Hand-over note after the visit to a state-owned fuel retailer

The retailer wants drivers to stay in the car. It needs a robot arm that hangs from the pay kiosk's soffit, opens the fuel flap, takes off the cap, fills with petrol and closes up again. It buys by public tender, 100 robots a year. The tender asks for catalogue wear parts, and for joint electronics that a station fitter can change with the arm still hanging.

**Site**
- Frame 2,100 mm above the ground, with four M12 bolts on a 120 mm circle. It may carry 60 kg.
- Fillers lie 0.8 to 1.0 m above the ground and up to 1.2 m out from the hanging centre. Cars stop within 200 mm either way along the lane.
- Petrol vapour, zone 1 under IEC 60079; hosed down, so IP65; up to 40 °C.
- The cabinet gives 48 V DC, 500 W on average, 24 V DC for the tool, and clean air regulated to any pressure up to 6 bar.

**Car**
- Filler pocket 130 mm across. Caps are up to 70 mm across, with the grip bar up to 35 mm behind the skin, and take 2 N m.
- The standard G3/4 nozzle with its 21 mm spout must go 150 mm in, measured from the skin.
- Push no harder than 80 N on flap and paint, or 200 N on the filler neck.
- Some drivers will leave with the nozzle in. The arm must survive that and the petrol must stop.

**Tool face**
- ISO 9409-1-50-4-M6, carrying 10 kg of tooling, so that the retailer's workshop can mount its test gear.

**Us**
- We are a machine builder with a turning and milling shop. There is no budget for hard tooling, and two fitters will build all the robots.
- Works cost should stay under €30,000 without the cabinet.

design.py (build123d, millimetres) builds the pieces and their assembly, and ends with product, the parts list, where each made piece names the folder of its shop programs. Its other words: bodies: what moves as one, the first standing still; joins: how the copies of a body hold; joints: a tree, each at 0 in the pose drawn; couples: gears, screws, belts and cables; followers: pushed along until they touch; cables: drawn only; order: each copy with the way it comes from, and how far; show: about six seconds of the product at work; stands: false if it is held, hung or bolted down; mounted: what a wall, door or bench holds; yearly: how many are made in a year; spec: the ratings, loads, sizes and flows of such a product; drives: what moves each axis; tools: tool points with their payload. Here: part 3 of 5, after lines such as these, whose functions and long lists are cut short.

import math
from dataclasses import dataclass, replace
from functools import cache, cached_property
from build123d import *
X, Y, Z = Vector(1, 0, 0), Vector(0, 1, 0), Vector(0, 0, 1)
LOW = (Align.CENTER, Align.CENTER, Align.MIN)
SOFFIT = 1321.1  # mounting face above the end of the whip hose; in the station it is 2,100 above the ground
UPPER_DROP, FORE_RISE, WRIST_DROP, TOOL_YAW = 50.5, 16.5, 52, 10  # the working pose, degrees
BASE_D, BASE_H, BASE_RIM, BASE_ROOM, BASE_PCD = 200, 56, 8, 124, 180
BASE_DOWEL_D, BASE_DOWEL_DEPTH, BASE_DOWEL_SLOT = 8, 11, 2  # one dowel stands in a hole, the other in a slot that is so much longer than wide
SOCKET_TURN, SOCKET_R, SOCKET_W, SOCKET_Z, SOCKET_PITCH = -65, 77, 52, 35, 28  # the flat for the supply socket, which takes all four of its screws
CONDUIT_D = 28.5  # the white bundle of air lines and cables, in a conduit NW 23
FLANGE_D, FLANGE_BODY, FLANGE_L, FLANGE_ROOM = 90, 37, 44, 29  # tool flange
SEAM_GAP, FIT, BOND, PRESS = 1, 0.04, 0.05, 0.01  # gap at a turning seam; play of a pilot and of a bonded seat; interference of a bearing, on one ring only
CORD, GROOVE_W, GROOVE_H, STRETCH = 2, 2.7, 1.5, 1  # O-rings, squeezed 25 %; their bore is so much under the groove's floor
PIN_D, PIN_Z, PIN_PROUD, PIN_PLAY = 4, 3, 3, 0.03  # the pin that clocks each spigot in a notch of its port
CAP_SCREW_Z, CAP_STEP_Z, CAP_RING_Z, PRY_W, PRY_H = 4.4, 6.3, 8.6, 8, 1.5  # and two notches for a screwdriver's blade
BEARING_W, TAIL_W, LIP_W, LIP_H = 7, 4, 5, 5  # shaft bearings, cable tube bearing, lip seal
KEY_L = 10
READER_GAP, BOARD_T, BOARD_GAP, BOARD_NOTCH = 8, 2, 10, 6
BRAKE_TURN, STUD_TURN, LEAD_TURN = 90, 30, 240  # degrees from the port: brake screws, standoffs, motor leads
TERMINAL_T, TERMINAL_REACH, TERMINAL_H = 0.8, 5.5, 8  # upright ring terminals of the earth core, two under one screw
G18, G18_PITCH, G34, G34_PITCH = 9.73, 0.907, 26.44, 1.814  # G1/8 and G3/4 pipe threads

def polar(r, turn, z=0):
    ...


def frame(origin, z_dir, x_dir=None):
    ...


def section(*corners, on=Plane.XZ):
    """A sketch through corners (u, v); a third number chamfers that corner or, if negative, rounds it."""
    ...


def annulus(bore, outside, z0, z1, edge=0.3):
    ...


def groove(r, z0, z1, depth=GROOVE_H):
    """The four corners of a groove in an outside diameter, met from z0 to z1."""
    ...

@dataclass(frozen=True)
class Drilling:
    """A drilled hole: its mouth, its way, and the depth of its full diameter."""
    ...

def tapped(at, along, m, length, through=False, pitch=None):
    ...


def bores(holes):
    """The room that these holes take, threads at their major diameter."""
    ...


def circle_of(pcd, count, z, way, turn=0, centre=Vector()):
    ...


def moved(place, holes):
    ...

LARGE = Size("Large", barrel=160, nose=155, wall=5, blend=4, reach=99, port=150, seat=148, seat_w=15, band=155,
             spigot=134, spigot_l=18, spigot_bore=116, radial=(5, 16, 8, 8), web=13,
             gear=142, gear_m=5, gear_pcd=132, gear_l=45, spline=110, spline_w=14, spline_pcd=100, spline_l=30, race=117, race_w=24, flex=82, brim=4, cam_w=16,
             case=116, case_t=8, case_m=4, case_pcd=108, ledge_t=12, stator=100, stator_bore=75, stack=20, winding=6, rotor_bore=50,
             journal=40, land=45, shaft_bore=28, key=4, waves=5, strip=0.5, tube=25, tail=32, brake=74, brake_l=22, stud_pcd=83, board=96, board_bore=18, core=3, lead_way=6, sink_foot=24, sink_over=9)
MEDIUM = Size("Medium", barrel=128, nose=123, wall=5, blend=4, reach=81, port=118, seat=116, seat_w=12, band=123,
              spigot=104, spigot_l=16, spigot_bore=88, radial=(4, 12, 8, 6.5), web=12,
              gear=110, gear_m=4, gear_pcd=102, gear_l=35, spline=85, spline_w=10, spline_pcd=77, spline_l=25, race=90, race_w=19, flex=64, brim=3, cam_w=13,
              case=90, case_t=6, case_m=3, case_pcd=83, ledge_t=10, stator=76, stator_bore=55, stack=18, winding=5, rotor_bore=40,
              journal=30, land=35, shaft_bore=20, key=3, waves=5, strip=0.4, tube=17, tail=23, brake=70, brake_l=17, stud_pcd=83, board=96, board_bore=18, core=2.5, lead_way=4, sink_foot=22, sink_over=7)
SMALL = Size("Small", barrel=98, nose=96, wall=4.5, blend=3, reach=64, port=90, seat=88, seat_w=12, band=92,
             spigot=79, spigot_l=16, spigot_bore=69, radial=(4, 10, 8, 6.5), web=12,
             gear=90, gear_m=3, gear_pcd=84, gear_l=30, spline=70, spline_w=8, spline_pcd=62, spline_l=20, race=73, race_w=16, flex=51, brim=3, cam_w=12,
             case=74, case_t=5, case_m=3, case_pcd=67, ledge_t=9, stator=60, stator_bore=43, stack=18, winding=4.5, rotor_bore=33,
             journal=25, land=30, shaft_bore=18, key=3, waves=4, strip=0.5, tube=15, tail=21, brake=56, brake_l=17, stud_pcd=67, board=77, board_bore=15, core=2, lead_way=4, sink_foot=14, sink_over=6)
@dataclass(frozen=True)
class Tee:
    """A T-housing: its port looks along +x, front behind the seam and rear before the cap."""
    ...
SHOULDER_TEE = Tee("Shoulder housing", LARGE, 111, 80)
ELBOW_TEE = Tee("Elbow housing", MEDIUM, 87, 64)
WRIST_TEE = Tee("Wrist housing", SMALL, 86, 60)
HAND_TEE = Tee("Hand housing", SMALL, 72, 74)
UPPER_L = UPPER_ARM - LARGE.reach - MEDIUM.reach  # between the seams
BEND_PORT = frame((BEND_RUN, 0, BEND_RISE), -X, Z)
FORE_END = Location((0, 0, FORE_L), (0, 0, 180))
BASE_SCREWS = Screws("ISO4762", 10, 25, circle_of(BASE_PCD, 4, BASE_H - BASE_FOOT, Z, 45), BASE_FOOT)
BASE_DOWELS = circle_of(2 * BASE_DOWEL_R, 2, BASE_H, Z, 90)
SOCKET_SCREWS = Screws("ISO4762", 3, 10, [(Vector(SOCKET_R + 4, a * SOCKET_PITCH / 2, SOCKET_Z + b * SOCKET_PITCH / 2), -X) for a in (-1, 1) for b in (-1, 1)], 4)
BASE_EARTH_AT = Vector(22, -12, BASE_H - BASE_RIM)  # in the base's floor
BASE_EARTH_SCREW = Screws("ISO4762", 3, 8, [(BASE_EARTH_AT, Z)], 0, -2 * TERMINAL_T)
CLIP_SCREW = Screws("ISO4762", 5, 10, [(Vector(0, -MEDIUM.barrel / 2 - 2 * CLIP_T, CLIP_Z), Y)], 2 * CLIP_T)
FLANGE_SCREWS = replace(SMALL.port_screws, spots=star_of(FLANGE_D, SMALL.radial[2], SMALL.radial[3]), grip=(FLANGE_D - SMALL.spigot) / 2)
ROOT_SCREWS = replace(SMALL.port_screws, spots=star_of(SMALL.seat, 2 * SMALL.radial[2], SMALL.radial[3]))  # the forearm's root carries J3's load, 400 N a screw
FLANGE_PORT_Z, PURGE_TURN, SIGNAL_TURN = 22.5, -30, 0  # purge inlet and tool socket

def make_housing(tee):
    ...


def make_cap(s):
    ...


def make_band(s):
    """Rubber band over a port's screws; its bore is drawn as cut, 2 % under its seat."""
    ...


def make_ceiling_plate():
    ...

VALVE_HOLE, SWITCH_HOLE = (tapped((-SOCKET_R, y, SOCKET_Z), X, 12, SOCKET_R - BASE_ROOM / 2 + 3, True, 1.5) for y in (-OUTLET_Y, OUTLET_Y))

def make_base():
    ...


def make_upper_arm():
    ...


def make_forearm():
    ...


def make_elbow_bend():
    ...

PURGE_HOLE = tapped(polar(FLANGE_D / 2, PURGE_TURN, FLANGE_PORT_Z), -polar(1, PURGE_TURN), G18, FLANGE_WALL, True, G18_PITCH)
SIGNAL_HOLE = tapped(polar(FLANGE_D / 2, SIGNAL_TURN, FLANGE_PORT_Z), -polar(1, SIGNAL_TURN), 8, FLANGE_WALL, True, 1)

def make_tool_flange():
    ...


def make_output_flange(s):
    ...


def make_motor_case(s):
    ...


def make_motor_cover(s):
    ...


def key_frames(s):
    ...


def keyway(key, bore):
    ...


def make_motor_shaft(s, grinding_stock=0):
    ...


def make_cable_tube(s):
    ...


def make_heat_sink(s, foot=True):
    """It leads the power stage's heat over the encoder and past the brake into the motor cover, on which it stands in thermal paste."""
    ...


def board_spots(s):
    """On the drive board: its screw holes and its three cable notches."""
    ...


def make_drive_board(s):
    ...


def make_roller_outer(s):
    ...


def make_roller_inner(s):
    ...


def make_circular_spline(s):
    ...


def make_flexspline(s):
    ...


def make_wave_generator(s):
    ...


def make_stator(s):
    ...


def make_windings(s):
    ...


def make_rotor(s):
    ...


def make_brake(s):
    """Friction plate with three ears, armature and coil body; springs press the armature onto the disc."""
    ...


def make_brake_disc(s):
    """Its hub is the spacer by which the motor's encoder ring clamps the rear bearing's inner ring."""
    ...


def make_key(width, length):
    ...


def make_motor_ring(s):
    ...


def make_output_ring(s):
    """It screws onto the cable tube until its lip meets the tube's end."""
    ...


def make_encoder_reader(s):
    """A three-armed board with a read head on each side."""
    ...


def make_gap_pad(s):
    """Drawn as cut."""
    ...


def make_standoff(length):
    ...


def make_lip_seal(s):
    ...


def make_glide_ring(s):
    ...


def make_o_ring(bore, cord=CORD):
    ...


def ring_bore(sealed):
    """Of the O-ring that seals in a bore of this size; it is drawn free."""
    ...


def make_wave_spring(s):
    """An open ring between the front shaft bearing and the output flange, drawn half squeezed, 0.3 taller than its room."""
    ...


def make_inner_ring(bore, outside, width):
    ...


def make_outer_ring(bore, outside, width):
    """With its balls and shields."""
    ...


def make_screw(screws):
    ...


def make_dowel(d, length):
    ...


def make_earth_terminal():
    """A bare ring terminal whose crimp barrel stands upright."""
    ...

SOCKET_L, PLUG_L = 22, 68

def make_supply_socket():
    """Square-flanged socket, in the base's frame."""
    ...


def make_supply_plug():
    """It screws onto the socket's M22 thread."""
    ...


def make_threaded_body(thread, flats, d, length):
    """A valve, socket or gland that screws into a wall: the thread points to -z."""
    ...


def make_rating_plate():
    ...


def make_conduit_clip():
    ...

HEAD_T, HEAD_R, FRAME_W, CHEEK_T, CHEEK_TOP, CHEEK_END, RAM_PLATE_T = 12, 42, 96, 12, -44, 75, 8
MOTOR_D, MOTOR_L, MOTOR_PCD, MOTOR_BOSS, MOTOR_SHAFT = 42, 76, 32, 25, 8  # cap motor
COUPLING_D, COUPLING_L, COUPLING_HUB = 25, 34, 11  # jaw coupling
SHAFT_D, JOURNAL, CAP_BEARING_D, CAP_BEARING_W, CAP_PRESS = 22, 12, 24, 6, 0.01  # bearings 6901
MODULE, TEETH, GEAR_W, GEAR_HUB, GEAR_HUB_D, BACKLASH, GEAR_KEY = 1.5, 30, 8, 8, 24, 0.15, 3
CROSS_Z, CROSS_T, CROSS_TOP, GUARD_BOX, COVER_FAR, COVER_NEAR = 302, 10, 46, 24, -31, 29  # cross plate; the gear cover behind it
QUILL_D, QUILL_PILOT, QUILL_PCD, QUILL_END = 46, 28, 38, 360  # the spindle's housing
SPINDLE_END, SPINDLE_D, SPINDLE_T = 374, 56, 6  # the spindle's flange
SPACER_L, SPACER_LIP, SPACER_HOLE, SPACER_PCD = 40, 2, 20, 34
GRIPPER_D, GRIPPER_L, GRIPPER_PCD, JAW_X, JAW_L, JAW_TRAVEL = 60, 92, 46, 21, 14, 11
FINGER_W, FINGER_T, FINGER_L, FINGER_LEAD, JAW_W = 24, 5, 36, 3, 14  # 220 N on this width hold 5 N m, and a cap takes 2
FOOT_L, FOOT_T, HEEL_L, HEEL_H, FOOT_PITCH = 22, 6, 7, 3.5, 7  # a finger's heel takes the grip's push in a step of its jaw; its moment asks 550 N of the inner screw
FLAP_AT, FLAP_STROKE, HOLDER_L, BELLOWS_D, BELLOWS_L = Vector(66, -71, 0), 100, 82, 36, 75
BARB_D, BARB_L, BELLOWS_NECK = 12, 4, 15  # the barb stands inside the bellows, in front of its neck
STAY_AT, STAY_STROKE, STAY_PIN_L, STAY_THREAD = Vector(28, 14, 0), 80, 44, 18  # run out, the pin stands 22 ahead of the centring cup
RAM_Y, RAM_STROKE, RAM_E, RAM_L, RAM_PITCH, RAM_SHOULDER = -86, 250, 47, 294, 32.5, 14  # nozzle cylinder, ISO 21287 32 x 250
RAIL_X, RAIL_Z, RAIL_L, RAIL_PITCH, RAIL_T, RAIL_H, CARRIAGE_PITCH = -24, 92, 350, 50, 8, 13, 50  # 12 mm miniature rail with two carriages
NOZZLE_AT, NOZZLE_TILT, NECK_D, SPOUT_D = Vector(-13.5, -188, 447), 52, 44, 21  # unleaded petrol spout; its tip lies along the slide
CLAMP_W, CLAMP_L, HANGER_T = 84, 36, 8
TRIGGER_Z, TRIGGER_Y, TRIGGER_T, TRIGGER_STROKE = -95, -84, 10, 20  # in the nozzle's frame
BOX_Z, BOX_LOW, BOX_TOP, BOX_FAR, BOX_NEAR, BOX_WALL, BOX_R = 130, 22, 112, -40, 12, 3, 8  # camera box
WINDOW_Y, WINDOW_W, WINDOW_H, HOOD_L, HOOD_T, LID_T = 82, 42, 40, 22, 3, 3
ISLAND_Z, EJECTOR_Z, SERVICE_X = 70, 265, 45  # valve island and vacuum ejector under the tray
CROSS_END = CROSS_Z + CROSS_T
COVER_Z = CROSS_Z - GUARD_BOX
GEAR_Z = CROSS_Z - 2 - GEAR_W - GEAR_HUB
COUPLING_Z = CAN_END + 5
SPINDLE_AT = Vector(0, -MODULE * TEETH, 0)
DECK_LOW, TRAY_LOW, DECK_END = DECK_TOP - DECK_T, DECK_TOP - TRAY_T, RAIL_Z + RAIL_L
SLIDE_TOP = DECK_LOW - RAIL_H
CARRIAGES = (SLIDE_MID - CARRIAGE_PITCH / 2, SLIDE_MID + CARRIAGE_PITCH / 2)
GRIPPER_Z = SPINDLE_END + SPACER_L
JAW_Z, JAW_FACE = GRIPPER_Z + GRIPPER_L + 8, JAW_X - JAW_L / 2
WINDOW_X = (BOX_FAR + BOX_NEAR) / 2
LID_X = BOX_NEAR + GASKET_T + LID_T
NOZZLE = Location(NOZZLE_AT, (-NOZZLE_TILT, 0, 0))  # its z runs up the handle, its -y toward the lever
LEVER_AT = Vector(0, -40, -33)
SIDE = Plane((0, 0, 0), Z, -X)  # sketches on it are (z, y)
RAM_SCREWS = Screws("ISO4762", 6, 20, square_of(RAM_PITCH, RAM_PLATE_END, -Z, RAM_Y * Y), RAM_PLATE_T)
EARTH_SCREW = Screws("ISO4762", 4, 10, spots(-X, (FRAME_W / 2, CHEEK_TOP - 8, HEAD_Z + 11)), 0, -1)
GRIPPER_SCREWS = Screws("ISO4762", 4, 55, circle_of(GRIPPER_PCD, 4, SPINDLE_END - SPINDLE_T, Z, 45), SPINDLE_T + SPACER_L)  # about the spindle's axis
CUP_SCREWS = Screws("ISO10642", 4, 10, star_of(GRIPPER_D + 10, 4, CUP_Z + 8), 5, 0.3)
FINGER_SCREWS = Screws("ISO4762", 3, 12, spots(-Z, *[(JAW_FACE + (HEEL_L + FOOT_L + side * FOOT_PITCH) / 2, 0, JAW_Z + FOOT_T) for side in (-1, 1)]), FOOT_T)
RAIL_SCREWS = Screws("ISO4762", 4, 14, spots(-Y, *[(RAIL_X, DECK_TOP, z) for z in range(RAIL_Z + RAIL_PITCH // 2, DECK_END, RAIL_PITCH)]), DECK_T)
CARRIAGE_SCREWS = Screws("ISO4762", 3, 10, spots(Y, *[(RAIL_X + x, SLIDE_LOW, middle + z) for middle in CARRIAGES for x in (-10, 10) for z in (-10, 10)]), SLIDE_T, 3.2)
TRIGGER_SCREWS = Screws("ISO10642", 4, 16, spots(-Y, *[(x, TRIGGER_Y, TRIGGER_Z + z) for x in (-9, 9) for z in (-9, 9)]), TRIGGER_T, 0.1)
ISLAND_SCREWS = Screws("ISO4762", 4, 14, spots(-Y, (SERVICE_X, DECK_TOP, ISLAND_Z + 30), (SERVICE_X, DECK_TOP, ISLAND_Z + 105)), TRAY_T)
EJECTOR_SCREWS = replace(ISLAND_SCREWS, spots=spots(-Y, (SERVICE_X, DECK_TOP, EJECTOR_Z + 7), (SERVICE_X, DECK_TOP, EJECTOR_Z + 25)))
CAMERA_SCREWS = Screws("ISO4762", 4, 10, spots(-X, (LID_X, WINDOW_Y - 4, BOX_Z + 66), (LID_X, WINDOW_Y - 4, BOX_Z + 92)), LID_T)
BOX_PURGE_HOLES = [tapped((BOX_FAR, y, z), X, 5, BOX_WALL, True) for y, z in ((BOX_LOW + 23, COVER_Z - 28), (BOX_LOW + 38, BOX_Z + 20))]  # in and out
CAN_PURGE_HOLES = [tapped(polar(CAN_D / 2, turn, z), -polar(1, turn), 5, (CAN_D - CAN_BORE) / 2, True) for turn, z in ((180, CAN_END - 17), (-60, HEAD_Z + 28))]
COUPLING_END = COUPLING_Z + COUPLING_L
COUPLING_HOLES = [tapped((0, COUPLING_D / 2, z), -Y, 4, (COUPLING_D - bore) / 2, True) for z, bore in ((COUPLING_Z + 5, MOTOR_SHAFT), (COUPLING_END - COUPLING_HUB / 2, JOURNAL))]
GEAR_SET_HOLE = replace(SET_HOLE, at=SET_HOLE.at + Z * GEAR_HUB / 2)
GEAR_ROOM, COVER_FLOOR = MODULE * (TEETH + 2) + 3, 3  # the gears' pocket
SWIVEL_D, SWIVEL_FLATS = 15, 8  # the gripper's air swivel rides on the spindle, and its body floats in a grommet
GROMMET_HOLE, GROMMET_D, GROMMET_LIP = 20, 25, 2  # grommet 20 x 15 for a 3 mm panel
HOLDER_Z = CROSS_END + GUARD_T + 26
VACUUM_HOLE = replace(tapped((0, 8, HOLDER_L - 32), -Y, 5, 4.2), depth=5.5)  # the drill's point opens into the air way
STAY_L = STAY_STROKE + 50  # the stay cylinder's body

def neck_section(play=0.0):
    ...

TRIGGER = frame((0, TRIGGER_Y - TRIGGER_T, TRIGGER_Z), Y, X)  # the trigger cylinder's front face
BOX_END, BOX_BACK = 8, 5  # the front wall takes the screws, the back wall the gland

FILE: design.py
@cache
def make_cap_coupling():
    """Two hubs and the spider between them, drawn as one."""
    r, inner = COUPLING_D / 2, (COUPLING_Z + COUPLING_HUB, COUPLING_END - COUPLING_HUB)
    with BuildPart() as coupling:
        revolve(section((MOTOR_SHAFT / 2 + 0.01, COUPLING_Z, 0.3), (r, COUPLING_Z, 0.5), *groove(r, inner[0], inner[0] + 1, 1), *groove(r, inner[1] - 1, inner[1], 1), (r, COUPLING_END, 0.5),
                        (JOURNAL / 2, COUPLING_END, 0.3), (JOURNAL / 2, inner[1] - 2), (MOTOR_SHAFT / 2 + 0.01, inner[1] - 2)), Axis.Z)
        extrude(Pos(0, 0, COUPLING_END) * keyway(GEAR_KEY, JOURNAL), amount=COUPLING_HUB, dir=-Z, mode=Mode.SUBTRACT)
        add(bores(COUPLING_HOLES), mode=Mode.SUBTRACT)
    return coupling.part


@cache
def make_motor_gland():
    with BuildPart() as gland:
        with BuildSketch():
            RectangleRounded(20, 20, 3)
        extrude(amount=9)
        with Locations((0, 0, -7)):
            Cylinder(6, 7, align=LOW)
        Hole(2.7)
    return gland.part


def jaw_track(play):
    """The T-slot in the gripper's face, along x."""
    top, w = GRIPPER_Z + GRIPPER_L, JAW_W / 2 + play
    return section((top - 8 - play, -w - 2), (top - 4 + play, -w - 2), (top - 4 + play, -w), (JAW_Z, -w), (JAW_Z, w), (top - 4 + play, w), (top - 4 + play, w + 2), (top - 8 - play, w + 2), on=SIDE)


@cache
def make_gripper():
    shoulder, top = GRIPPER_Z + SPACER_LIP + 0.5, GRIPPER_Z + GRIPPER_L
    with BuildPart() as gripper:
        revolve(section((0, GRIPPER_Z), (SPINDLE_D / 2, GRIPPER_Z, 0.5), (SPINDLE_D / 2, shoulder), (GRIPPER_D / 2, shoulder, 0.5), (GRIPPER_D / 2, top, 0.5), (0, top)), Axis.Z)
        for side in (-1, 1):
            extrude(Pos(side * (JAW_FACE - JAW_TRAVEL), 0, 0) * jaw_track(0.05), amount=JAW_L + JAW_TRAVEL, dir=side * X, mode=Mode.SUBTRACT)
        add(bores(GRIPPER_SCREWS.tapped() + CUP_SCREWS.tapped() + [Drilling(Z * GRIPPER_Z, Z, 4, 10)]), mode=Mode.SUBTRACT)
    return gripper.part


JAW_HEAD = 7.5  # it passes over the gripper's face
JAW_HOLES = [replace(hole, depth=JAW_HEAD, thread=JAW_HEAD, flat=True) for hole in FINGER_SCREWS.tapped()]


@cache
def make_jaw():
    with BuildPart() as jaw:
        extrude(Pos(JAW_FACE, 0, 0) * jaw_track(0), amount=JAW_L, dir=X)
        with Locations((JAW_FACE, 0, JAW_Z)):
            Box(FOOT_L, JAW_W, JAW_HEAD, align=(Align.MIN, Align.CENTER, Align.MAX))
            Box(HEEL_L, JAW_W, HEEL_H + 0.5, align=(Align.MIN, Align.CENTER, Align.MAX), mode=Mode.SUBTRACT)  # the step for the finger's heel
        add(bores(JAW_HOLES), mode=Mode.SUBTRACT)
    return jaw.part


SWIVEL_END, SWIVEL_HEX = COVER_Z - 14, GEAR_Z - 4


@cache
def make_swivel_body():
    with BuildPart() as body:
        revolve(section((2.1, SWIVEL_END), (SWIVEL_D / 2, SWIVEL_END, 1), (SWIVEL_D / 2, SWIVEL_HEX - 0.2, 0.8), (3.03, SWIVEL_HEX - 0.2), (3.03, COVER_Z - 6), (2.1, COVER_Z - 6)), Axis.Z)
    return body.part


@cache
def make_swivel_stud():
    """It is tightened by its hexagon before the gear cover goes on."""
    with BuildPart() as stud:
        with BuildSketch(Plane.XY.offset(SWIVEL_HEX)):
            RegularPolygon(SWIVEL_FLATS / 2, 6, major_radius=False)
            Circle(1.2, mode=Mode.SUBTRACT)
        extrude(amount=GEAR_Z - SWIVEL_HEX)
        revolve(section((1.2, COVER_Z - 5.9), (3, COVER_Z - 5.9), (3, GEAR_Z), (2.5, GEAR_Z), (2.5, GEAR_Z + 5, 0.5), (1.2, GEAR_Z + 5)), Axis.Z)
    return stud.part


@cache
def make_swivel_grommet():
    with BuildPart() as grommet:
        with Locations((0, 0, GROMMET_LIP / 2), (0, 0, -COVER_FLOOR - GROMMET_LIP / 2)):
            Cylinder(GROMMET_D / 2, GROMMET_LIP)
        fillet(grommet.edges(), 0.4 * GROMMET_LIP)
        with Locations((0, 0, -COVER_FLOOR / 2)):
            Cylinder(GROMMET_HOLE / 2, COVER_FLOOR)
        Hole(SWIVEL_D / 2)
        fillet(grommet.edges().filter_by(GeomType.CIRCLE).filter_by(lambda edge: abs(edge.radius - SWIVEL_D / 2) < 0.01), 0.2 * GROMMET_LIP)
    return grommet.part


SWITCH_L, STAY_STUD = 14, 9


@dataclass(frozen=True)
class Ram:
    """An air cylinder: its front face on z = 0, its body behind, its ports toward +y."""
    bore: float
    stroke: float
    size: float  # across its end caps
    cap: float
    length: float
    nose: tuple  # diameter and length
    rod: float
    shoulder: float  # of the rod, drawn in
    stud: tuple  # thread, pitch, length
    port: tuple  # thread, pitch
    bar: float = 2  # what reaches toward the car runs on the island's low-pressure zone
    rear_turn: float = 90  # the rear cap can be turned, and its port with it

    def ports(r):
        return [tapped(polar(r.size / 2, turn, z), -polar(1, turn), r.port[0], 5, True, r.port[1]) for turn, z in ((90, -r.cap / 2), (r.rear_turn, r.cap / 2 - r.length))]

    def switches(r):
        """The middle of each end switch, on the ports' side."""
        return [Vector(0, r.size / 2 - 1, z) for z in (-r.cap - SWITCH_L / 2 - 1, r.cap - r.length + SWITCH_L / 2 + 1)]


NOZZLE_RAM = Ram(32, RAM_STROKE, RAM_E, 16, RAM_L, (17.9, 1), 12, RAM_SHOULDER, (10, 1.25, 19), (G18, G18_PITCH), bar=0.7, rear_turn=0)  # it runs out at 0.7 bar and draws in at 2; with its rear port there, the throttle passes the forearm
FLAP_RAM = Ram(20, FLAP_STROKE, 27, 16, 160, (22, 20), 8, 24, (8, 1.25, 20), (G18, G18_PITCH))
STAY_RAM = Ram(20, STAY_STROKE, 24, 14, STAY_L, (18, 8), 8, 14, (8, 1.25, 15), (5, 0.8))
TRIGGER_RAM = Ram(16, TRIGGER_STROKE, 29, 12, 55, (10, 1), 8, 5, (6, 1, 10), (5, 0.8), 6)
RAM_HOLES = {NOZZLE_RAM: moved(Pos(0, -RAM_Y, -CHEEK_END), RAM_SCREWS.tapped()), TRIGGER_RAM: moved(TRIGGER.inverse(), TRIGGER_SCREWS.tapped())}


@cache
def make_ram_body(r):
    with BuildPart() as body:
        for z, length, inset in ((0, r.cap, 0), (-r.cap, r.length - 2 * r.cap, 1), (r.cap - r.length, r.cap, 0)):
            with BuildSketch(Plane.XY.offset(z)):
                if r in RAM_HOLES:
                    RectangleRounded(r.size - 2 * inset, r.size - 2 * inset, r.size / 9)
                    with PolarLocations(r.size / 2, 4 if inset else 1):
                        if inset:
                            Rectangle(8, 5, mode=Mode.SUBTRACT)  # sensor slots
                else:
                    Circle(r.bore / 2 + 1 if inset else r.size / 2)
            extrude(amount=-length)
        Cylinder(r.nose[0] / 2, r.nose[1], align=LOW)
        with Locations(*r.switches()):
            Box(4, 7, SWITCH_L)
        if r == STAY_RAM:
            with Locations((0, 0, -r.length - STAY_STUD)):
                Cylinder(STAY_THREAD / 2, STAY_STUD, align=LOW)  # M18 x 1.5 at its rear
        revolve(section((0, r.cap - r.length), (r.bore / 2, r.cap - r.length), (r.bore / 2, -r.cap), (r.rod / 2 + 0.05, -r.cap), (r.rod / 2 + 0.05, 30), (0, 30)), Axis.Z, mode=Mode.SUBTRACT)
        add(bores([replace(hole, depth=4) for hole in r.ports()] + RAM_HOLES.get(r, [])), mode=Mode.SUBTRACT)
    return body.part


@cache
def make_ram_rod(r):
    """Piston and rod, drawn in."""
    low, high, (m, _, stud) = r.cap - r.length, -r.cap - r.stroke, r.stud
    with BuildPart() as rod:
        revolve(section((0, low), (r.bore / 2 - 0.05, low), (r.bore / 2 - 0.05, high), (r.rod / 2, high), *[(r.rod / 2, r.shoulder), (m / 2, r.shoulder)] * (m < r.rod),
                        (m / 2, r.shoulder + stud, 0.6), (0, r.shoulder + stud)), Axis.Z)
    return rod.part


@cache
def make_cup_fitting():
    with BuildPart() as fitting:
        with BuildSketch():
            RegularPolygon(7, 6, major_radius=False)
        extrude(amount=5)
        revolve(section((0, -7.5), (G18 / 2, -7.5, 0.6), (G18 / 2, 0), (4, 0), (4, BELLOWS_NECK), (BARB_D / 2, BELLOWS_NECK, -0.4), (4, BELLOWS_NECK + BARB_L),
                        (4, BELLOWS_L - 12, -2), (0, BELLOWS_L - 12)), Axis.Z)  # its post presses the flap's latch
        Hole(1.75)
        with Locations(frame((0, 0, 30), X)):
            Cylinder(1.25, 10, mode=Mode.SUBTRACT)  # the cup still draws when the post's end is shut
    return fitting.part


@cache
def make_bellows_cup():
    r, folds = BELLOWS_D / 2, [20 + 6 * k for k in range(9)]
    outside = [(r - 5 * (k % 2), z) for k, z in enumerate(folds)] + [(r - 4, BELLOWS_L - 2), (r, BELLOWS_L + 5)]
    with BuildPart() as cup:
        revolve(section((3.85, 5), (11, 5), (11, 14), *outside, *[(u - 2, v) for u, v in outside[::-1]], (8, BELLOWS_NECK), (3.85, BELLOWS_NECK)), Axis.Z)
    return cup.part


def rail_section(play):
    w, waist = 6 + play, 5 + play
    half = [(-play, w), (3.5, w), (4.6, waist), (5.4, waist), (6.5, w), (RAIL_T + play, w)]
    return section(*[(RAIL_X + x, DECK_LOW - y) for y, x in half], *[(RAIL_X - x, DECK_LOW - y) for y, x in half[::-1]], on=Plane.XY)


@cache
def make_rail():
    with BuildPart() as rail:
        extrude(Pos(0, 0, RAIL_Z) * rail_section(0), amount=RAIL_L, dir=Z)
        add(bores(RAIL_SCREWS.tapped(through=RAIL_T)), mode=Mode.SUBTRACT)
    return rail.part


CARRIAGE_HOLES = [replace(hole, depth=4, thread=4, flat=True) for hole in CARRIAGE_SCREWS.tapped()[:4]]


@cache
def make_carriage():
    """The rear one."""
    with BuildPart() as carriage:
        with Locations((RAIL_X, SLIDE_TOP, CARRIAGES[0])):
            Box(27, 10, 32.4, align=(Align.CENTER, Align.MIN, Align.CENTER))
        with Locations((RAIL_X, SLIDE_TOP + 0.6, CARRIAGES[0])):
            Box(26, 9.4, 45.4, align=(Align.CENTER, Align.MIN, Align.CENTER))
        extrude(Pos(0, 0, RAIL_Z) * rail_section(0.05), amount=RAIL_L, dir=Z, mode=Mode.SUBTRACT)
        add(bores(CARRIAGE_HOLES), mode=Mode.SUBTRACT)
    return carriage.part


HANDLE_END, GRIP_D, SWIVEL_AT = -135, 48, Vector(0, 0, -176)
NOZZLE_HEAD = ((20, 24, -30, 26), (32, 28, -42, 36), (52, 28, -50, 35), (72, 25, -51, 20), (84, 17, -48, 0), (88, 9, -42, -16))  # z, half width, y from, y to
SPOUT_AT, SPOUT_ROOT, SPOUT_R, SPOUT_BEND, SPOUT_TIP = Vector(0, -30, 66), 70, 120, 20, 130
SPOUT_TILT = NOZZLE_TILT - SPOUT_BEND  # of its root, from the handle
SHEAR_Z, SHEAR_D = 30, 19  # if the car drives off, the spout parts at this groove under 33 N m, and a poppet behind it shuts
SPOUT_MOUTH = Vector(0, -SPOUT_R, SPOUT_ROOT) + Vector(0, SPOUT_R, SPOUT_TIP - 4).rotate(Axis.X, SPOUT_BEND)


@cache
def nozzle_head():
    with BuildPart() as head:
        for z, w, y0, y1 in NOZZLE_HEAD:
            with BuildSketch(Plane.XY.offset(z)), Locations((0, (y0 + y1) / 2)):
                Ellipse(w, (y1 - y0) / 2)
        loft()
    return head.part


@cache
def make_nozzle_body():
    """The handle, with a G3/4 inlet."""
    with BuildPart() as body:
        revolve(section((G34 / 2, HANDLE_END), (NECK_D / 2, HANDLE_END), (NECK_D / 2, NOZZLE_HEAD[0][0]), (9, NOZZLE_HEAD[0][0]), (9, HANDLE_END + 14), (G34 / 2, HANDLE_END + 14)), Axis.Z)
        with BuildSketch():
            Circle(NECK_D)
            add(neck_section(), mode=Mode.SUBTRACT)
        extrude(amount=CLAMP_L / 2 + FIT, both=True, mode=Mode.SUBTRACT)
    return body.part


@cache
def make_nozzle_head():
    with BuildPart() as head:
        add(nozzle_head())
        with Locations(Location(SPOUT_AT, (SPOUT_TILT, 0, 0))):
            Cylinder(SPOUT_D / 2, 60, align=LOW, mode=Mode.SUBTRACT)
            Cylinder(8.5, 84, mode=Mode.SUBTRACT)
        Cylinder(9, 50, align=LOW, mode=Mode.SUBTRACT)  # its valve is left out and its way drawn open
    return head.part

@cache
def make_nozzle_spout():
    """Built along +z from its root; it bends 20 degrees toward -y."""
    with BuildPart() as spout:
        with BuildLine(Plane.YZ) as path:
            straight = Line((0, 0), (0, SPOUT_ROOT))
            bend = JernArc(straight @ 1, straight % 1, SPOUT_R, SPOUT_BEND)
        with BuildSketch():
            Circle(SPOUT_D / 2)
            Circle(SPOUT_D / 2 - 1.5, mode=Mode.SUBTRACT)
        sweep(path=path.line)
        extrude(spout.faces().filter_by(GeomType.PLANE).sort_by(Axis.Z)[-1], amount=SPOUT_TIP)
        revolve(section((SHEAR_D / 2, SHEAR_Z), (SPOUT_D, SHEAR_Z - 8), (SPOUT_D, SHEAR_Z + 8)), Axis.Z, mode=Mode.SUBTRACT)
    return spout.part


@cache
def make_nozzle_grip():
    """Black sleeve and lever guard."""
    front, low = -CLAMP_L / 2 - 4, TRIGGER_Y + 3
    with BuildPart() as grip:
        revolve(annulus(NECK_D, GRIP_D, HANDLE_END, front, 0.5), Axis.Z)
        with BuildSketch(SIDE.offset(-12)):
            add(section((front, -20), (front, low, -22), (HANDLE_END + 2, low, -14), (HANDLE_END + 2, -20), on=Plane.XY))
            add(section((front - 5, -19), (front - 5, low + 5, -17), (HANDLE_END + 7, low + 5, -9), (HANDLE_END + 7, -19), on=Plane.XY), mode=Mode.SUBTRACT)
        extrude(amount=24)
        with Locations((-9.1, LEVER_AT.Y, LEVER_AT.Z + 1), (9.1, LEVER_AT.Y, LEVER_AT.Z + 1)):
            Box(5.8, 16, 16)  # the lever's lugs and pin
        with Locations(frame(LEVER_AT, X)):
            Cylinder(2.5, 24)
        with Locations(frame((0, low, TRIGGER_Z), Y)):
            Cylinder(7.5, 14, mode=Mode.SUBTRACT)
        Cylinder(NECK_D / 2, 400, mode=Mode.SUBTRACT)
    return grip.part


@cache
def make_nozzle_lever():
    y, z, end = LEVER_AT.Y, LEVER_AT.Z, HANDLE_END + 17
    with BuildPart() as lever:
        with BuildSketch(SIDE.offset(-6)):
            add(section((z, y - 4), (z, y + 4), (end + 6, y + 4, -3), (end + 6, -GRIP_D / 2), (end, -GRIP_D / 2), (end, y - 4, -6), on=Plane.XY))
            with Locations((z, y)):
                Circle(5.5)
                Circle(2.55, mode=Mode.SUBTRACT)
        extrude(amount=12)
    return lever.part


HOSE_AT, WHIP_D, WHIP_L = SWIVEL_AT - Y * 78, 30, 150


@cache
def make_hose_swivel():
    """Elbow swivel. The hose's breakaway coupling hangs at the dispenser, where its pull does not pass the wrist."""
    with BuildPart() as swivel:
        revolve(section((0, SWIVEL_AT.Z - 18), (21, SWIVEL_AT.Z - 18, -5), (21, HANDLE_END, 1), (G34 / 2, HANDLE_END), (G34 / 2, HANDLE_END + 12), (9, HANDLE_END + 12), (9, SWIVEL_AT.Z - 9), (0, SWIVEL_AT.Z - 9)), Axis.Z)
        with Locations(frame(SWIVEL_AT - Y * 10, -Y)):
            Cylinder(14, 30, align=LOW)
        with Locations(frame(HOSE_AT, Y)):
            Cylinder(17, 42, align=LOW)
            Cylinder(9, 78, align=LOW, mode=Mode.SUBTRACT)
            Cylinder(G34 / 2, 14, align=LOW, mode=Mode.SUBTRACT)
    return swivel.part


@cache
def make_whip_hose():
    """The dispenser's hose screws into its far end."""
    ferrule = [(17, 0, 0.5), (17, 32, 1), (WHIP_D / 2, 32)]
    with BuildPart() as hose:
        revolve(section((9, -12), (G34 / 2, -12, 1), (G34 / 2, 0), *ferrule, *[(u, WHIP_L - v, *more) for u, v, *more in ferrule[::-1]], (G34 / 2, WHIP_L), (G34 / 2, WHIP_L - 14), (9, WHIP_L - 14)), Axis.Z)
    return hose.part


ISLAND_L, ISLAND_H, ISLAND_W = 120, 52, 38
CONDUIT_HOLE = replace(tapped((SERVICE_X, TRAY_LOW - 28, ISLAND_Z), Z, 25, 10, pitch=1.5), depth=10.5)
CONDUIT_MOUTH = Vector(40, 0, 20)  # of its elbow


@cache
def make_conduit_elbow():
    """Its M25 thread points to -z; it grips the conduit, which comes from +x."""
    with BuildPart() as elbow:
        revolve(section((9, -9), (12.5, -9, 0.8), (12.5, 0), (16, 0), (16, CONDUIT_MOUTH.Z + 19, -6), (0, CONDUIT_MOUTH.Z + 19), (0, CONDUIT_MOUTH.Z + 10), (9, CONDUIT_MOUTH.Z + 10)), Axis.Z)
        with Locations(frame(CONDUIT_MOUTH, -X)):
            Cylinder(14, CONDUIT_MOUTH.X - 6, align=LOW)
            Cylinder(18, 22, align=LOW)
            Cylinder(CONDUIT_D / 2 + 0.2, 18, align=LOW, mode=Mode.SUBTRACT)
            Cylinder(8, CONDUIT_MOUTH.X, align=LOW, mode=Mode.SUBTRACT)
    return elbow.part


@cache
def make_valve_island():
    with BuildPart() as island:
        with Locations((SERVICE_X, TRAY_LOW, ISLAND_Z)):
            Box(ISLAND_W, ISLAND_H, ISLAND_L, align=(Align.CENTER, Align.MAX, Align.MIN))
        chamfer(island.edges().filter_by(Axis.Z), 2)
        with Locations(*[(SERVICE_X, TRAY_LOW - ISLAND_H, ISLAND_Z + ISLAND_L * k / 7) for k in range(1, 7)]):
            Box(ISLAND_W + 2, 40, 0.8, mode=Mode.SUBTRACT)  # between its valves
        add(bores(ISLAND_SCREWS.tapped() + [CONDUIT_HOLE]), mode=Mode.SUBTRACT)
    return island.part


EJECTOR_AT = Vector(SERVICE_X, TRAY_LOW - 45, EJECTOR_Z)


@cache
def make_ejector():
    """Vacuum ejector with its switch, filter bowl and silencer."""
    with BuildPart() as ejector:
        revolve(section((0, 0), (19, 0, 1), *groove(19, 12, 16, 2), (19, 56), (16, 58), (16, 76, 2), (6, 76), (6, 136, 1), (0, 136)), Axis.Z)
        with Locations((0, 15, 0)):
            Box(14, 30, 32, align=(Align.CENTER, Align.MIN, Align.MIN))
        add(bores(moved(Pos(-EJECTOR_AT), EJECTOR_SCREWS.tapped())), mode=Mode.SUBTRACT)
    return ejector.part


@cache
def make_camera():
    """Two lenses and a projector, close behind the window."""
    foot, front = LID_X - LID_T, COVER_Z - BOX_END - 0.5
    with BuildPart() as camera:
        with Locations((WINDOW_X, WINDOW_Y - 2, front - 78)):
            Box(38, 44, 70, align=LOW)
        fillet(camera.edges().filter_by(Axis.Z), 5)
        with Locations((foot, WINDOW_Y - 4, BOX_Z + 79)):
            Box(14, 16, 44, align=(Align.MAX, Align.CENTER, Align.CENTER))
        with Locations((WINDOW_X, WINDOW_Y, front - 8)), GridLocations(11, 0, 3, 1):
            Cylinder(5, 8, align=LOW)
        add(bores(CAMERA_SCREWS.tapped()), mode=Mode.SUBTRACT)
    return camera.part


@cache
def make_glass():
    with BuildPart() as glass:
        Cylinder(WINDOW_W / 2, 3, align=LOW)
    return glass.part


@cache
def make_lid_plug():
    with BuildPart() as plug:
        revolve(section((0, -5), (6, -5, 0.5), (6, 0), (11, 0), (11, 6, -2), (0, 6)), Axis.Z)
        with BuildSketch(Plane.XY.offset(6)):
            RegularPolygon(3, 6)
        extrude(amount=-3, mode=Mode.SUBTRACT)
    return plug.part


# ---------------------------------------------------------------- the pose: each joint's housing and output
@dataclass(frozen=True, eq=False)
class Joint:
    name: str
    tee: Tee
    number: int  # among the joints of its size
    housing: Location
    output: Location
    links: tuple  # the bodies of its housing and of its output
    sense: int  # -1 where the output stands and the housing turns
    limit: float
    angle: float  # in the pose, from the middle of its range
    speed: float

    size = property(lambda j: j.tee.size)
    port = property(lambda j: j.housing * j.tee.port_frame)
    cap = property(lambda j: j.housing * j.tee.cap_frame)
    board = property(lambda j: j.housing * frame((0, 0, j.size.z_board), -Z, X))
    rotor = property(lambda j: j.name + " rotor")

    def copies(j, piece, count=1):
        return copies(f"{j.size.name} {piece}", count, (j.number - 1) * count)

    def copy(j, piece):
        return j.copies(piece)[0]


def copies(name, count, before=0):
    return [f"{name}-{before + k + 1}" for k in range(count)]


def from_output(name, tee, number, output, turn, *more):
    return Joint(name, tee, number, output * Rot(0, 0, turn), output, *more)


def from_port(name, tee, number, port, turn, *more):
    housing = port * tee.port_frame.inverse()
    return Joint(name, tee, number, housing, housing * Rot(0, 0, turn), *more)


BASE = Location((0, 0, SOFFIT - BASE_H), (0, 0, SOCKET_TURN))
J1 = from_output("J1", SHOULDER_TEE, 1, BASE, 90 - SOCKET_TURN, ("shoulder", "base"), -1, 360, 0, 178)
J2 = from_output("J2", SHOULDER_TEE, 2, J1.port, 90 + UPPER_DROP, ("upper arm", "shoulder"), -1, 360, UPPER_DROP - 90, 178)
UPPER = J2.port * Rot(180, 0, 0)
J3 = from_port("J3", ELBOW_TEE, 1, UPPER * Pos(0, 0, UPPER_L), 180 - UPPER_DROP - FORE_RISE, ("upper arm", "forearm"), 1, 165, -UPPER_DROP - FORE_RISE, 223)
FORE = J3.output * BEND_PORT * Rot(180, 0, 0)
J4 = from_port("J4", WRIST_TEE, 1, FORE * FORE_END, WRIST_DROP - FORE_RISE, ("forearm", "wrist"), 1, 360, WRIST_DROP - FORE_RISE, 178)
J5 = from_port("J5", WRIST_TEE, 2, J4.output, 90 - TOOL_YAW, ("wrist", "hand"), 1, 360, 90 - TOOL_YAW, 237)
# Bare, J6 turns 360 each way like the other wrists. This tool's nozzle cylinder reaches back beside its housing and meets the port at 120.
J6 = from_port("J6", HAND_TEE, 3, J5.output, -90, ("hand", "tool"), 1, 110, 0, 237)
SHOULDERS, ELBOWS, WRISTS = (J1, J2), (J3,), (J4, J5, J6)
JOINTS = SHOULDERS + ELBOWS + WRISTS
PORTS = {LARGE: (BASE, J1.port, J2.port), MEDIUM: (J3.port, J3.output), SMALL: (J3.output * BEND_PORT, J4.port, J5.port, J6.port)}  # each takes a spigot, screws and a band
SPIGOTS = {**PORTS, SMALL: (*PORTS[SMALL], J6.output)}
PORT_SCREWS = {s: [ROOT_SCREWS if (s, k) == (SMALL, 0) else s.port_screws for k in range(len(ports))] for s, ports in PORTS.items()}

TOOL = J6.output * Pos(0, 0, FLANGE_L)
SPINDLE = TOOL * Pos(SPINDLE_AT)
HANDLE = TOOL * NOZZLE
SPOUT = HANDLE * Location(SPOUT_AT, (SPOUT_TILT, 0, 0))
RAMS = {NOZZLE_RAM: TOOL * Location((0, RAM_Y, CHEEK_END), (0, 0, 180)), FLAP_RAM: TOOL * Pos(FLAP_AT + Z * CROSS_END),
        STAY_RAM: TOOL * Pos(STAY_AT + Z * (CROSS_END + STAY_L)), TRIGGER_RAM: HANDLE * TRIGGER}
HOLDER = TOOL * Pos(FLAP_AT + Z * HOLDER_Z)
CAP_DRIVE = TOOL * Rot(0, 0, 180 / TEETH)
GEARS = (CAP_DRIVE * Pos(0, 0, GEAR_Z), SPINDLE * Pos(0, 0, GEAR_Z))
JAWS = (SPINDLE, SPINDLE * Rot(0, 0, 180))
CAP_BEARINGS = (TOOL * Pos(0, 0, CROSS_Z), SPINDLE * Pos(0, 0, CROSS_Z), SPINDLE * Pos(0, 0, QUILL_END - CAP_BEARING_W))


def seated(hole, x_dir=None):
    """Where a fitting stands on a tapped hole."""
    return frame(hole.at, -hole.along, x_dir)


def ram_elbows(r, *ways):
    return [RAMS[r] * seated(hole, way) for hole, way in zip(r.ports(), ways)]


THROTTLES = (*ram_elbows(NOZZLE_RAM, -Z, Z), *ram_elbows(FLAP_RAM, -Z, -Z))  # on every cylinder port: they set 200 mm/s
MINI_THROTTLES = (*ram_elbows(STAY_RAM, X, X), *ram_elbows(TRIGGER_RAM, -X, -X))
PURGE_ELBOW = J6.output * seated(PURGE_HOLE, polar(1, PURGE_TURN - 90))
M5_ELBOWS = (*[TOOL * seated(hole, toward) for hole, toward in zip(BOX_PURGE_HOLES + CAN_PURGE_HOLES, (-Y, -Z, Y, polar(1, 30)))], HOLDER * seated(VACUUM_HOLE, X))
SET_SCREWS = [*[place * seated(GEAR_SET_HOLE) for place in GEARS], CAP_DRIVE * frame((0, JOURNAL / 2 + 6, COUPLING_HOLES[1].at.Z), Y)]
CONDUIT_ELBOW = TOOL * seated(CONDUIT_HOLE, -Y)
COUPLING_SCREW = CAP_DRIVE * frame((0, MOTOR_SHAFT / 2 - 1 + 8, COUPLING_HOLES[0].at.Z), Y)
EARTH_LUG = TOOL * seated(EARTH_SCREW.tapped()[0], -Z)


def shaft_bearings(joints):
    return [j.housing * Pos(0, 0, z) for j in joints for z in (j.size.z_spline, j.size.z_brake)]


def studs(joints, level):
    return [j.housing * frame(at, way) for j in joints for at, way in circle_of(j.size.stud_pcd, 3, level(j.size), -Z, STUD_TURN)]


def terminal_pair(seat):
    """Two ring terminals back to back under one screw."""
    return [seat * Location((0, 0, k * TERMINAL_T), (0, 0, 180 * k)) for k in range(2)]


def earth_terminals(joints):
    return [at for j in joints for at in terminal_pair(j.board * Location(board_spots(j.size)[0][0] + Z * BOARD_T, (0, 0, 90 - STUD_TURN)))]


def spigot_rings(s):
    return [port * Pos(0, 0, s.ring_z + GROOVE_W / 2) for port in SPIGOTS[s]]


def spigot_pins(s):
    return [port * frame((s.spigot / 2 + PIN_PROUD, 0, PIN_Z), -X) for port in SPIGOTS[s]]


def port_screws(s):
    return [port * at for port, screws in zip(PORTS[s], PORT_SCREWS[s]) for at in screws.places]


def cap_rings(joints):
    return [j.cap * Pos(0, 0, CAP_RING_Z + GROOVE_W / 2) for j in joints]


def screwed(screws, *places):
    return [place * at for place in places for at in screws.places]


if __name__ == "__main__":
    assembly = Compound(children=[
        BASE * make_ceiling_plate(),  # Ceiling plate-1
        BASE * make_base(),  # Base-1
        *[BASE * frame(at - way * 10, way) * make_dowel(BASE_DOWEL_D, 20) for at, way in BASE_DOWELS],  # Base dowel
        *[at * make_screw(BASE_SCREWS) for at in screwed(BASE_SCREWS, BASE)],  # Base screw
        *[at * make_earth_terminal() for at in terminal_pair(BASE * frame(BASE_EARTH_AT, -Z, X))],  # Base earth terminal
        *[at * make_screw(BASE_EARTH_SCREW) for at in screwed(BASE_EARTH_SCREW, BASE)],  # Base earth screw
        BASE * make_supply_socket(),  # Supply socket-1
        *[at * make_screw(SOCKET_SCREWS) for at in screwed(SOCKET_SCREWS, BASE)],  # Socket screw
        BASE * frame((SOCKET_R + SOCKET_L - 12, 0, SOCKET_Z), X) * make_supply_plug(),  # Supply plug-1
        BASE * seated(VALVE_HOLE) * make_threaded_body(12, 17, 15, 18),  # Relief valve-1
        BASE * seated(SWITCH_HOLE) * make_threaded_body(12, 19, 18, 30),  # Purge switch-1
        *[j.housing * make_housing(SHOULDER_TEE) for j in SHOULDERS],  # Shoulder housing
        J1.housing * make_rating_plate(),  # Rating plate-1
        UPPER * make_upper_arm(),  # Upper arm-1
        J3.housing * make_housing(ELBOW_TEE),  # Elbow housing-1
        J3.housing * make_conduit_clip(),  # Conduit clip-1
        *[at * make_screw(CLIP_SCREW) for at in screwed(CLIP_SCREW, J3.housing)],  # Clip screw
        J3.output * make_elbow_bend(),  # Elbow bend-1
        FORE * make_forearm(),  # Forearm-1
        *[j.housing * make_housing(WRIST_TEE) for j in (J4, J5)],  # Wrist housing
        J6.housing * make_housing(HAND_TEE),  # Hand housing-1
        J6.output * make_tool_flange(),  # Tool flange-1
        *[at * make_screw(FLANGE_SCREWS) for at in screwed(FLANGE_SCREWS, J6.output)],  # Flange screw
        J6.output * seated(SIGNAL_HOLE) * make_threaded_body(8, 11, 9, 12),  # Tool socket-1
        *[j.housing * make_motor_case(LARGE) for j in SHOULDERS],  # Large motor case
        *[j.housing * Pos(LARGE.gear_pcd / 2, 0, LARGE.z_ledge - 3.5) * make_dowel(3, 8) for j in SHOULDERS],  # Large case dowel
        *[j.housing * make_lip_seal(LARGE) for j in SHOULDERS],  # Large lip seal
        *[j.housing * make_stator(LARGE) for j in SHOULDERS],  # Large stator
        *[j.housing * make_windings(LARGE) for j in SHOULDERS],  # Large windings
        *[j.housing * make_rotor(LARGE) for j in SHOULDERS],  # Large rotor
        *[j.housing * make_motor_shaft(LARGE) for j in SHOULDERS],  # Large motor shaft
        *[j.housing * make_motor_cover(LARGE) for j in SHOULDERS],  # Large motor cover
        *[j.housing * make_brake(LARGE) for j in SHOULDERS],  # Large brake
        *[j.housing * make_brake_disc(LARGE) for j in SHOULDERS],  # Large brake disc
        *[j.housing * make_motor_ring(LARGE) for j in SHOULDERS],  # Large motor ring
        *[j.output * make_wave_spring(LARGE) for j in SHOULDERS],  # Large wave spring
        *[j.housing * make_encoder_reader(LARGE) for j in SHOULDERS],  # Large encoder reader
        *[j.housing * make_flexspline(LARGE) for j in SHOULDERS],  # Large flexspline
        *[j.housing * make_wave_generator(LARGE) for j in SHOULDERS],  # Large wave generator
        *[j.housing * make_roller_outer(LARGE) for j in SHOULDERS],  # Large roller outer
        *[j.output * make_roller_inner(LARGE) for j in SHOULDERS],  # Large roller inner
        *[j.output * make_circular_spline(LARGE) for j in SHOULDERS],  # Large circular spline
        *[j.output * make_output_flange(LARGE) for j in SHOULDERS],  # Large output flange
        *[j.output * make_glide_ring(LARGE) for j in SHOULDERS],  # Large glide ring
        *[j.output * make_cable_tube(LARGE) for j in SHOULDERS],  # Large cable tube
        *[j.output * make_output_ring(LARGE) for j in SHOULDERS],  # Large output ring
        *[j.housing * at * make_key(LARGE.key, KEY_L) for j in SHOULDERS for at in key_frames(LARGE)],  # Large key
        *[at * make_inner_ring(LARGE.journal, LARGE.bearing, BEARING_W) for at in shaft_bearings(SHOULDERS)],  # Large bearing inner
        *[at * make_outer_ring(LARGE.journal, LARGE.bearing, BEARING_W) for at in shaft_bearings(SHOULDERS)],  # Large bearing outer
        *[j.housing * Pos(0, 0, LARGE.z_tail) * make_inner_ring(LARGE.tube, LARGE.tail, TAIL_W) for j in SHOULDERS],  # Large tail bearing inner
        *[j.housing * Pos(0, 0, LARGE.z_tail) * make_outer_ring(LARGE.tube, LARGE.tail, TAIL_W) for j in SHOULDERS],  # Large tail bearing outer
        *[at * make_standoff(LARGE.brake_l + READER_GAP) for at in studs(SHOULDERS, lambda s: s.z_brake)],  # Large standoff
        *[at * make_standoff(BOARD_GAP) for at in studs(SHOULDERS, lambda s: s.z_reader - BOARD_T)],  # Large spacer
        *[j.housing * make_heat_sink(LARGE) for j in SHOULDERS],  # Large heat sink
        *[j.housing * at * make_screw(LARGE.sink_screws) for j in SHOULDERS for at in LARGE.sink_screws.places],  # Large sink screw
        *[j.housing * make_gap_pad(LARGE) for j in SHOULDERS],  # Large gap pad
        *[j.board * make_drive_board(LARGE) for j in SHOULDERS],  # Large drive board
        *[j.cap * make_cap(LARGE) for j in SHOULDERS],  # Large cap
        *[at * make_o_ring(ring_bore(LARGE.cap_seal)) for at in cap_rings(SHOULDERS)],  # Large cap seal
        *[at * make_o_ring(ring_bore(LARGE.seal)) for at in spigot_rings(LARGE)],  # Large spigot seal
        *[at * make_dowel(PIN_D, 8) for at in spigot_pins(LARGE)],  # Large spigot pin
        *[port * make_band(LARGE) for port in PORTS[LARGE]],  # Large band
        *[j.housing * at * make_screw(LARGE.brake_screws) for j in SHOULDERS for at in LARGE.brake_screws.places],  # Large brake screw
        *[j.housing * at * make_screw(LARGE.gear_screws) for j in SHOULDERS for at in LARGE.gear_screws.places],  # Large gear screw
        *[j.output * at * make_screw(LARGE.output_screws) for j in SHOULDERS for at in LARGE.output_screws.places],  # Large output screw
        *[j.housing * at * make_screw(LARGE.board_screws) for j in SHOULDERS for at in LARGE.board_screws.places],  # Large board screw
        *[at * make_earth_terminal() for at in earth_terminals(SHOULDERS)],  # Large earth terminal
        *[j.housing * at * make_screw(LARGE.earth_screws) for j in SHOULDERS for at in LARGE.earth_screws.places],  # Large earth screw
        *[j.cap * at * make_screw(LARGE.cap_screws) for j in SHOULDERS for at in LARGE.cap_screws.places],  # Large cap screw
        *[at * make_screw(LARGE.port_screws) for at in port_screws(LARGE)],  # Large port screw
        *[j.housing * make_motor_case(MEDIUM) for j in ELBOWS],  # Medium motor case
        *[j.housing * Pos(MEDIUM.gear_pcd / 2, 0, MEDIUM.z_ledge - 3.5) * make_dowel(3, 8) for j in ELBOWS],  # Medium case dowel
        *[j.housing * make_lip_seal(MEDIUM) for j in ELBOWS],  # Medium lip seal
        *[j.housing * make_stator(MEDIUM) for j in ELBOWS],  # Medium stator
        *[j.housing * make_windings(MEDIUM) for j in ELBOWS],  # Medium windings
        *[j.housing * make_rotor(MEDIUM) for j in ELBOWS],  # Medium rotor
        *[j.housing * make_motor_shaft(MEDIUM) for j in ELBOWS],  # Medium motor shaft
        *[j.housing * make_motor_cover(MEDIUM) for j in ELBOWS],  # Medium motor cover
        *[j.housing * make_brake(MEDIUM) for j in ELBOWS],  # Medium brake
        *[j.housing * make_brake_disc(MEDIUM) for j in ELBOWS],  # Medium brake disc
        *[j.housing * make_motor_ring(MEDIUM) for j in ELBOWS],  # Medium motor ring
        *[j.output * make_wave_spring(MEDIUM) for j in ELBOWS],  # Medium wave spring
        *[j.housing * make_encoder_reader(MEDIUM) for j in ELBOWS],  # Medium encoder reader
        *[j.housing * make_flexspline(MEDIUM) for j in ELBOWS],  # Medium flexspline
        *[j.housing * make_wave_generator(MEDIUM) for j in ELBOWS],  # Medium wave generator
        *[j.housing * make_roller_outer(MEDIUM) for j in ELBOWS],  # Medium roller outer
        *[j.output * make_roller_inner(MEDIUM) for j in ELBOWS],  # Medium roller inner
        *[j.output * make_circular_spline(MEDIUM) for j in ELBOWS],  # Medium circular spline
        *[j.output * make_output_flange(MEDIUM) for j in ELBOWS],  # Medium output flange
        *[j.output * make_glide_ring(MEDIUM) for j in ELBOWS],  # Medium glide ring
        *[j.output * make_cable_tube(MEDIUM) for j in ELBOWS],  # Medium cable tube
        *[j.output * make_output_ring(MEDIUM) for j in ELBOWS],  # Medium output ring
        *[j.housing * at * make_key(MEDIUM.key, KEY_L) for j in ELBOWS for at in key_frames(MEDIUM)],  # Medium key
        *[at * make_inner_ring(MEDIUM.journal, MEDIUM.bearing, BEARING_W) for at in shaft_bearings(ELBOWS)],  # Medium bearing inner
        *[at * make_outer_ring(MEDIUM.journal, MEDIUM.bearing, BEARING_W) for at in shaft_bearings(ELBOWS)],  # Medium bearing outer
        *[j.housing * Pos(0, 0, MEDIUM.z_tail) * make_inner_ring(MEDIUM.tube, MEDIUM.tail, TAIL_W) for j in ELBOWS],  # Medium tail bearing inner
        *[j.housing * Pos(0, 0, MEDIUM.z_tail) * make_outer_ring(MEDIUM.tube, MEDIUM.tail, TAIL_W) for j in ELBOWS],  # Medium tail bearing outer
        *[at * make_standoff(MEDIUM.brake_l + READER_GAP) for at in studs(ELBOWS, lambda s: s.z_brake)],  # Medium standoff
        *[at * make_standoff(BOARD_GAP) for at in studs(ELBOWS, lambda s: s.z_reader - BOARD_T)],  # Medium spacer
        *[j.housing * make_heat_sink(MEDIUM) for j in ELBOWS],  # Medium heat sink
        *[j.housing * at * make_screw(MEDIUM.sink_screws) for j in ELBOWS for at in MEDIUM.sink_screws.places],  # Medium sink screw
        *[j.housing * make_gap_pad(MEDIUM) for j in ELBOWS],  # Medium gap pad
        *[j.board * make_drive_board(MEDIUM) for j in ELBOWS],  # Medium drive board
        *[j.cap * make_cap(MEDIUM) for j in ELBOWS],  # Medium cap
        *[at * make_o_ring(ring_bore(MEDIUM.cap_seal)) for at in cap_rings(ELBOWS)],  # Medium cap seal
        *[at * make_o_ring(ring_bore(MEDIUM.seal)) for at in spigot_rings(MEDIUM)],  # Medium spigot seal
        *[at * make_dowel(PIN_D, 8) for at in spigot_pins(MEDIUM)],  # Medium spigot pin
        *[port * make_band(MEDIUM) for port in PORTS[MEDIUM]],  # Medium band
        *[j.housing * at * make_screw(MEDIUM.brake_screws) for j in ELBOWS for at in MEDIUM.brake_screws.places],  # Medium brake screw
        *[j.housing * at * make_screw(MEDIUM.gear_screws) for j in ELBOWS for at in MEDIUM.gear_screws.places],  # Medium gear screw
        *[j.output * at * make_screw(MEDIUM.output_screws) for j in ELBOWS for at in MEDIUM.output_screws.places],  # Medium output screw
        *[j.housing * at * make_screw(MEDIUM.board_screws) for j in ELBOWS for at in MEDIUM.board_screws.places],  # Medium board screw
        *[at * make_earth_terminal() for at in earth_terminals(ELBOWS)],  # Medium earth terminal
        *[j.housing * at * make_screw(MEDIUM.earth_screws) for j in ELBOWS for at in MEDIUM.earth_screws.places],  # Medium earth screw
        *[j.cap * at * make_screw(MEDIUM.cap_screws) for j in ELBOWS for at in MEDIUM.cap_screws.places],  # Medium cap screw
        *[at * make_screw(MEDIUM.port_screws) for at in port_screws(MEDIUM)],  # Medium port screw
        *[j.housing * make_motor_case(SMALL) for j in WRISTS],  # Small motor case
        *[j.housing * Pos(SMALL.gear_pcd / 2, 0, SMALL.z_ledge - 3.5) * make_dowel(3, 8) for j in WRISTS],  # Small case dowel
        *[j.housing * make_lip_seal(SMALL) for j in WRISTS],  # Small lip seal
        *[j.housing * make_stator(SMALL) for j in WRISTS],  # Small stator
        *[j.housing * make_windings(SMALL) for j in WRISTS],  # Small windings
        *[j.housing * make_rotor(SMALL) for j in WRISTS],  # Small rotor
        *[j.housing * make_motor_shaft(SMALL) for j in WRISTS],  # Small motor shaft
        *[j.housing * make_motor_cover(SMALL) for j in WRISTS],  # Small motor cover
        *[j.housing * make_brake(SMALL) for j in WRISTS],  # Small brake
        *[j.housing * make_brake_disc(SMALL) for j in WRISTS],  # Small brake disc
        *[j.housing * make_motor_ring(SMALL) for j in WRISTS],  # Small motor ring
        *[j.output * make_wave_spring(SMALL) for j in WRISTS],  # Small wave spring
        *[j.housing * make_encoder_reader(SMALL) for j in WRISTS],  # Small encoder reader
        *[j.housing * make_flexspline(SMALL) for j in WRISTS],  # Small flexspline
        *[j.housing * make_wave_generator(SMALL) for j in WRISTS],  # Small wave generator
        *[j.housing * make_roller_outer(SMALL) for j in WRISTS],  # Small roller outer
        *[j.output * make_roller_inner(SMALL) for j in WRISTS],  # Small roller inner
        *[j.output * make_circular_spline(SMALL) for j in WRISTS],  # Small circular spline
        *[j.output * make_output_flange(SMALL) for j in WRISTS],  # Small output flange
        *[j.output * make_glide_ring(SMALL) for j in WRISTS],  # Small glide ring
        *[j.output * make_cable_tube(SMALL) for j in WRISTS],  # Small cable tube
        *[j.output * make_output_ring(SMALL) for j in WRISTS],  # Small output ring
        *[j.housing * at * make_key(SMALL.key, KEY_L) for j in WRISTS for at in key_frames(SMALL)],  # Small key
        *[at * make_inner_ring(SMALL.journal, SMALL.bearing, BEARING_W) for at in shaft_bearings(WRISTS)],  # Small bearing inner
        *[at * make_outer_ring(SMALL.journal, SMALL.bearing, BEARING_W) for at in shaft_bearings(WRISTS)],  # Small bearing outer
        *[j.housing * Pos(0, 0, SMALL.z_tail) * make_inner_ring(SMALL.tube, SMALL.tail, TAIL_W) for j in WRISTS],  # Small tail bearing inner
        *[j.housing * Pos(0, 0, SMALL.z_tail) * make_outer_ring(SMALL.tube, SMALL.tail, TAIL_W) for j in WRISTS],  # Small tail bearing outer
        *[at * make_standoff(SMALL.brake_l + READER_GAP) for at in studs(WRISTS, lambda s: s.z_brake)],  # Small standoff
        *[at * make_standoff(BOARD_GAP) for at in studs(WRISTS, lambda s: s.z_reader - BOARD_T)],  # Small spacer
        *[j.housing * make_heat_sink(SMALL) for j in WRISTS],  # Small heat sink
        *[j.housing * at * make_screw(SMALL.sink_screws) for j in WRISTS for at in SMALL.sink_screws.places],  # Small sink screw
        *[j.housing * make_gap_pad(SMALL) for j in WRISTS],  # Small gap pad
        *[j.board * make_drive_board(SMALL) for j in WRISTS],  # Small drive board
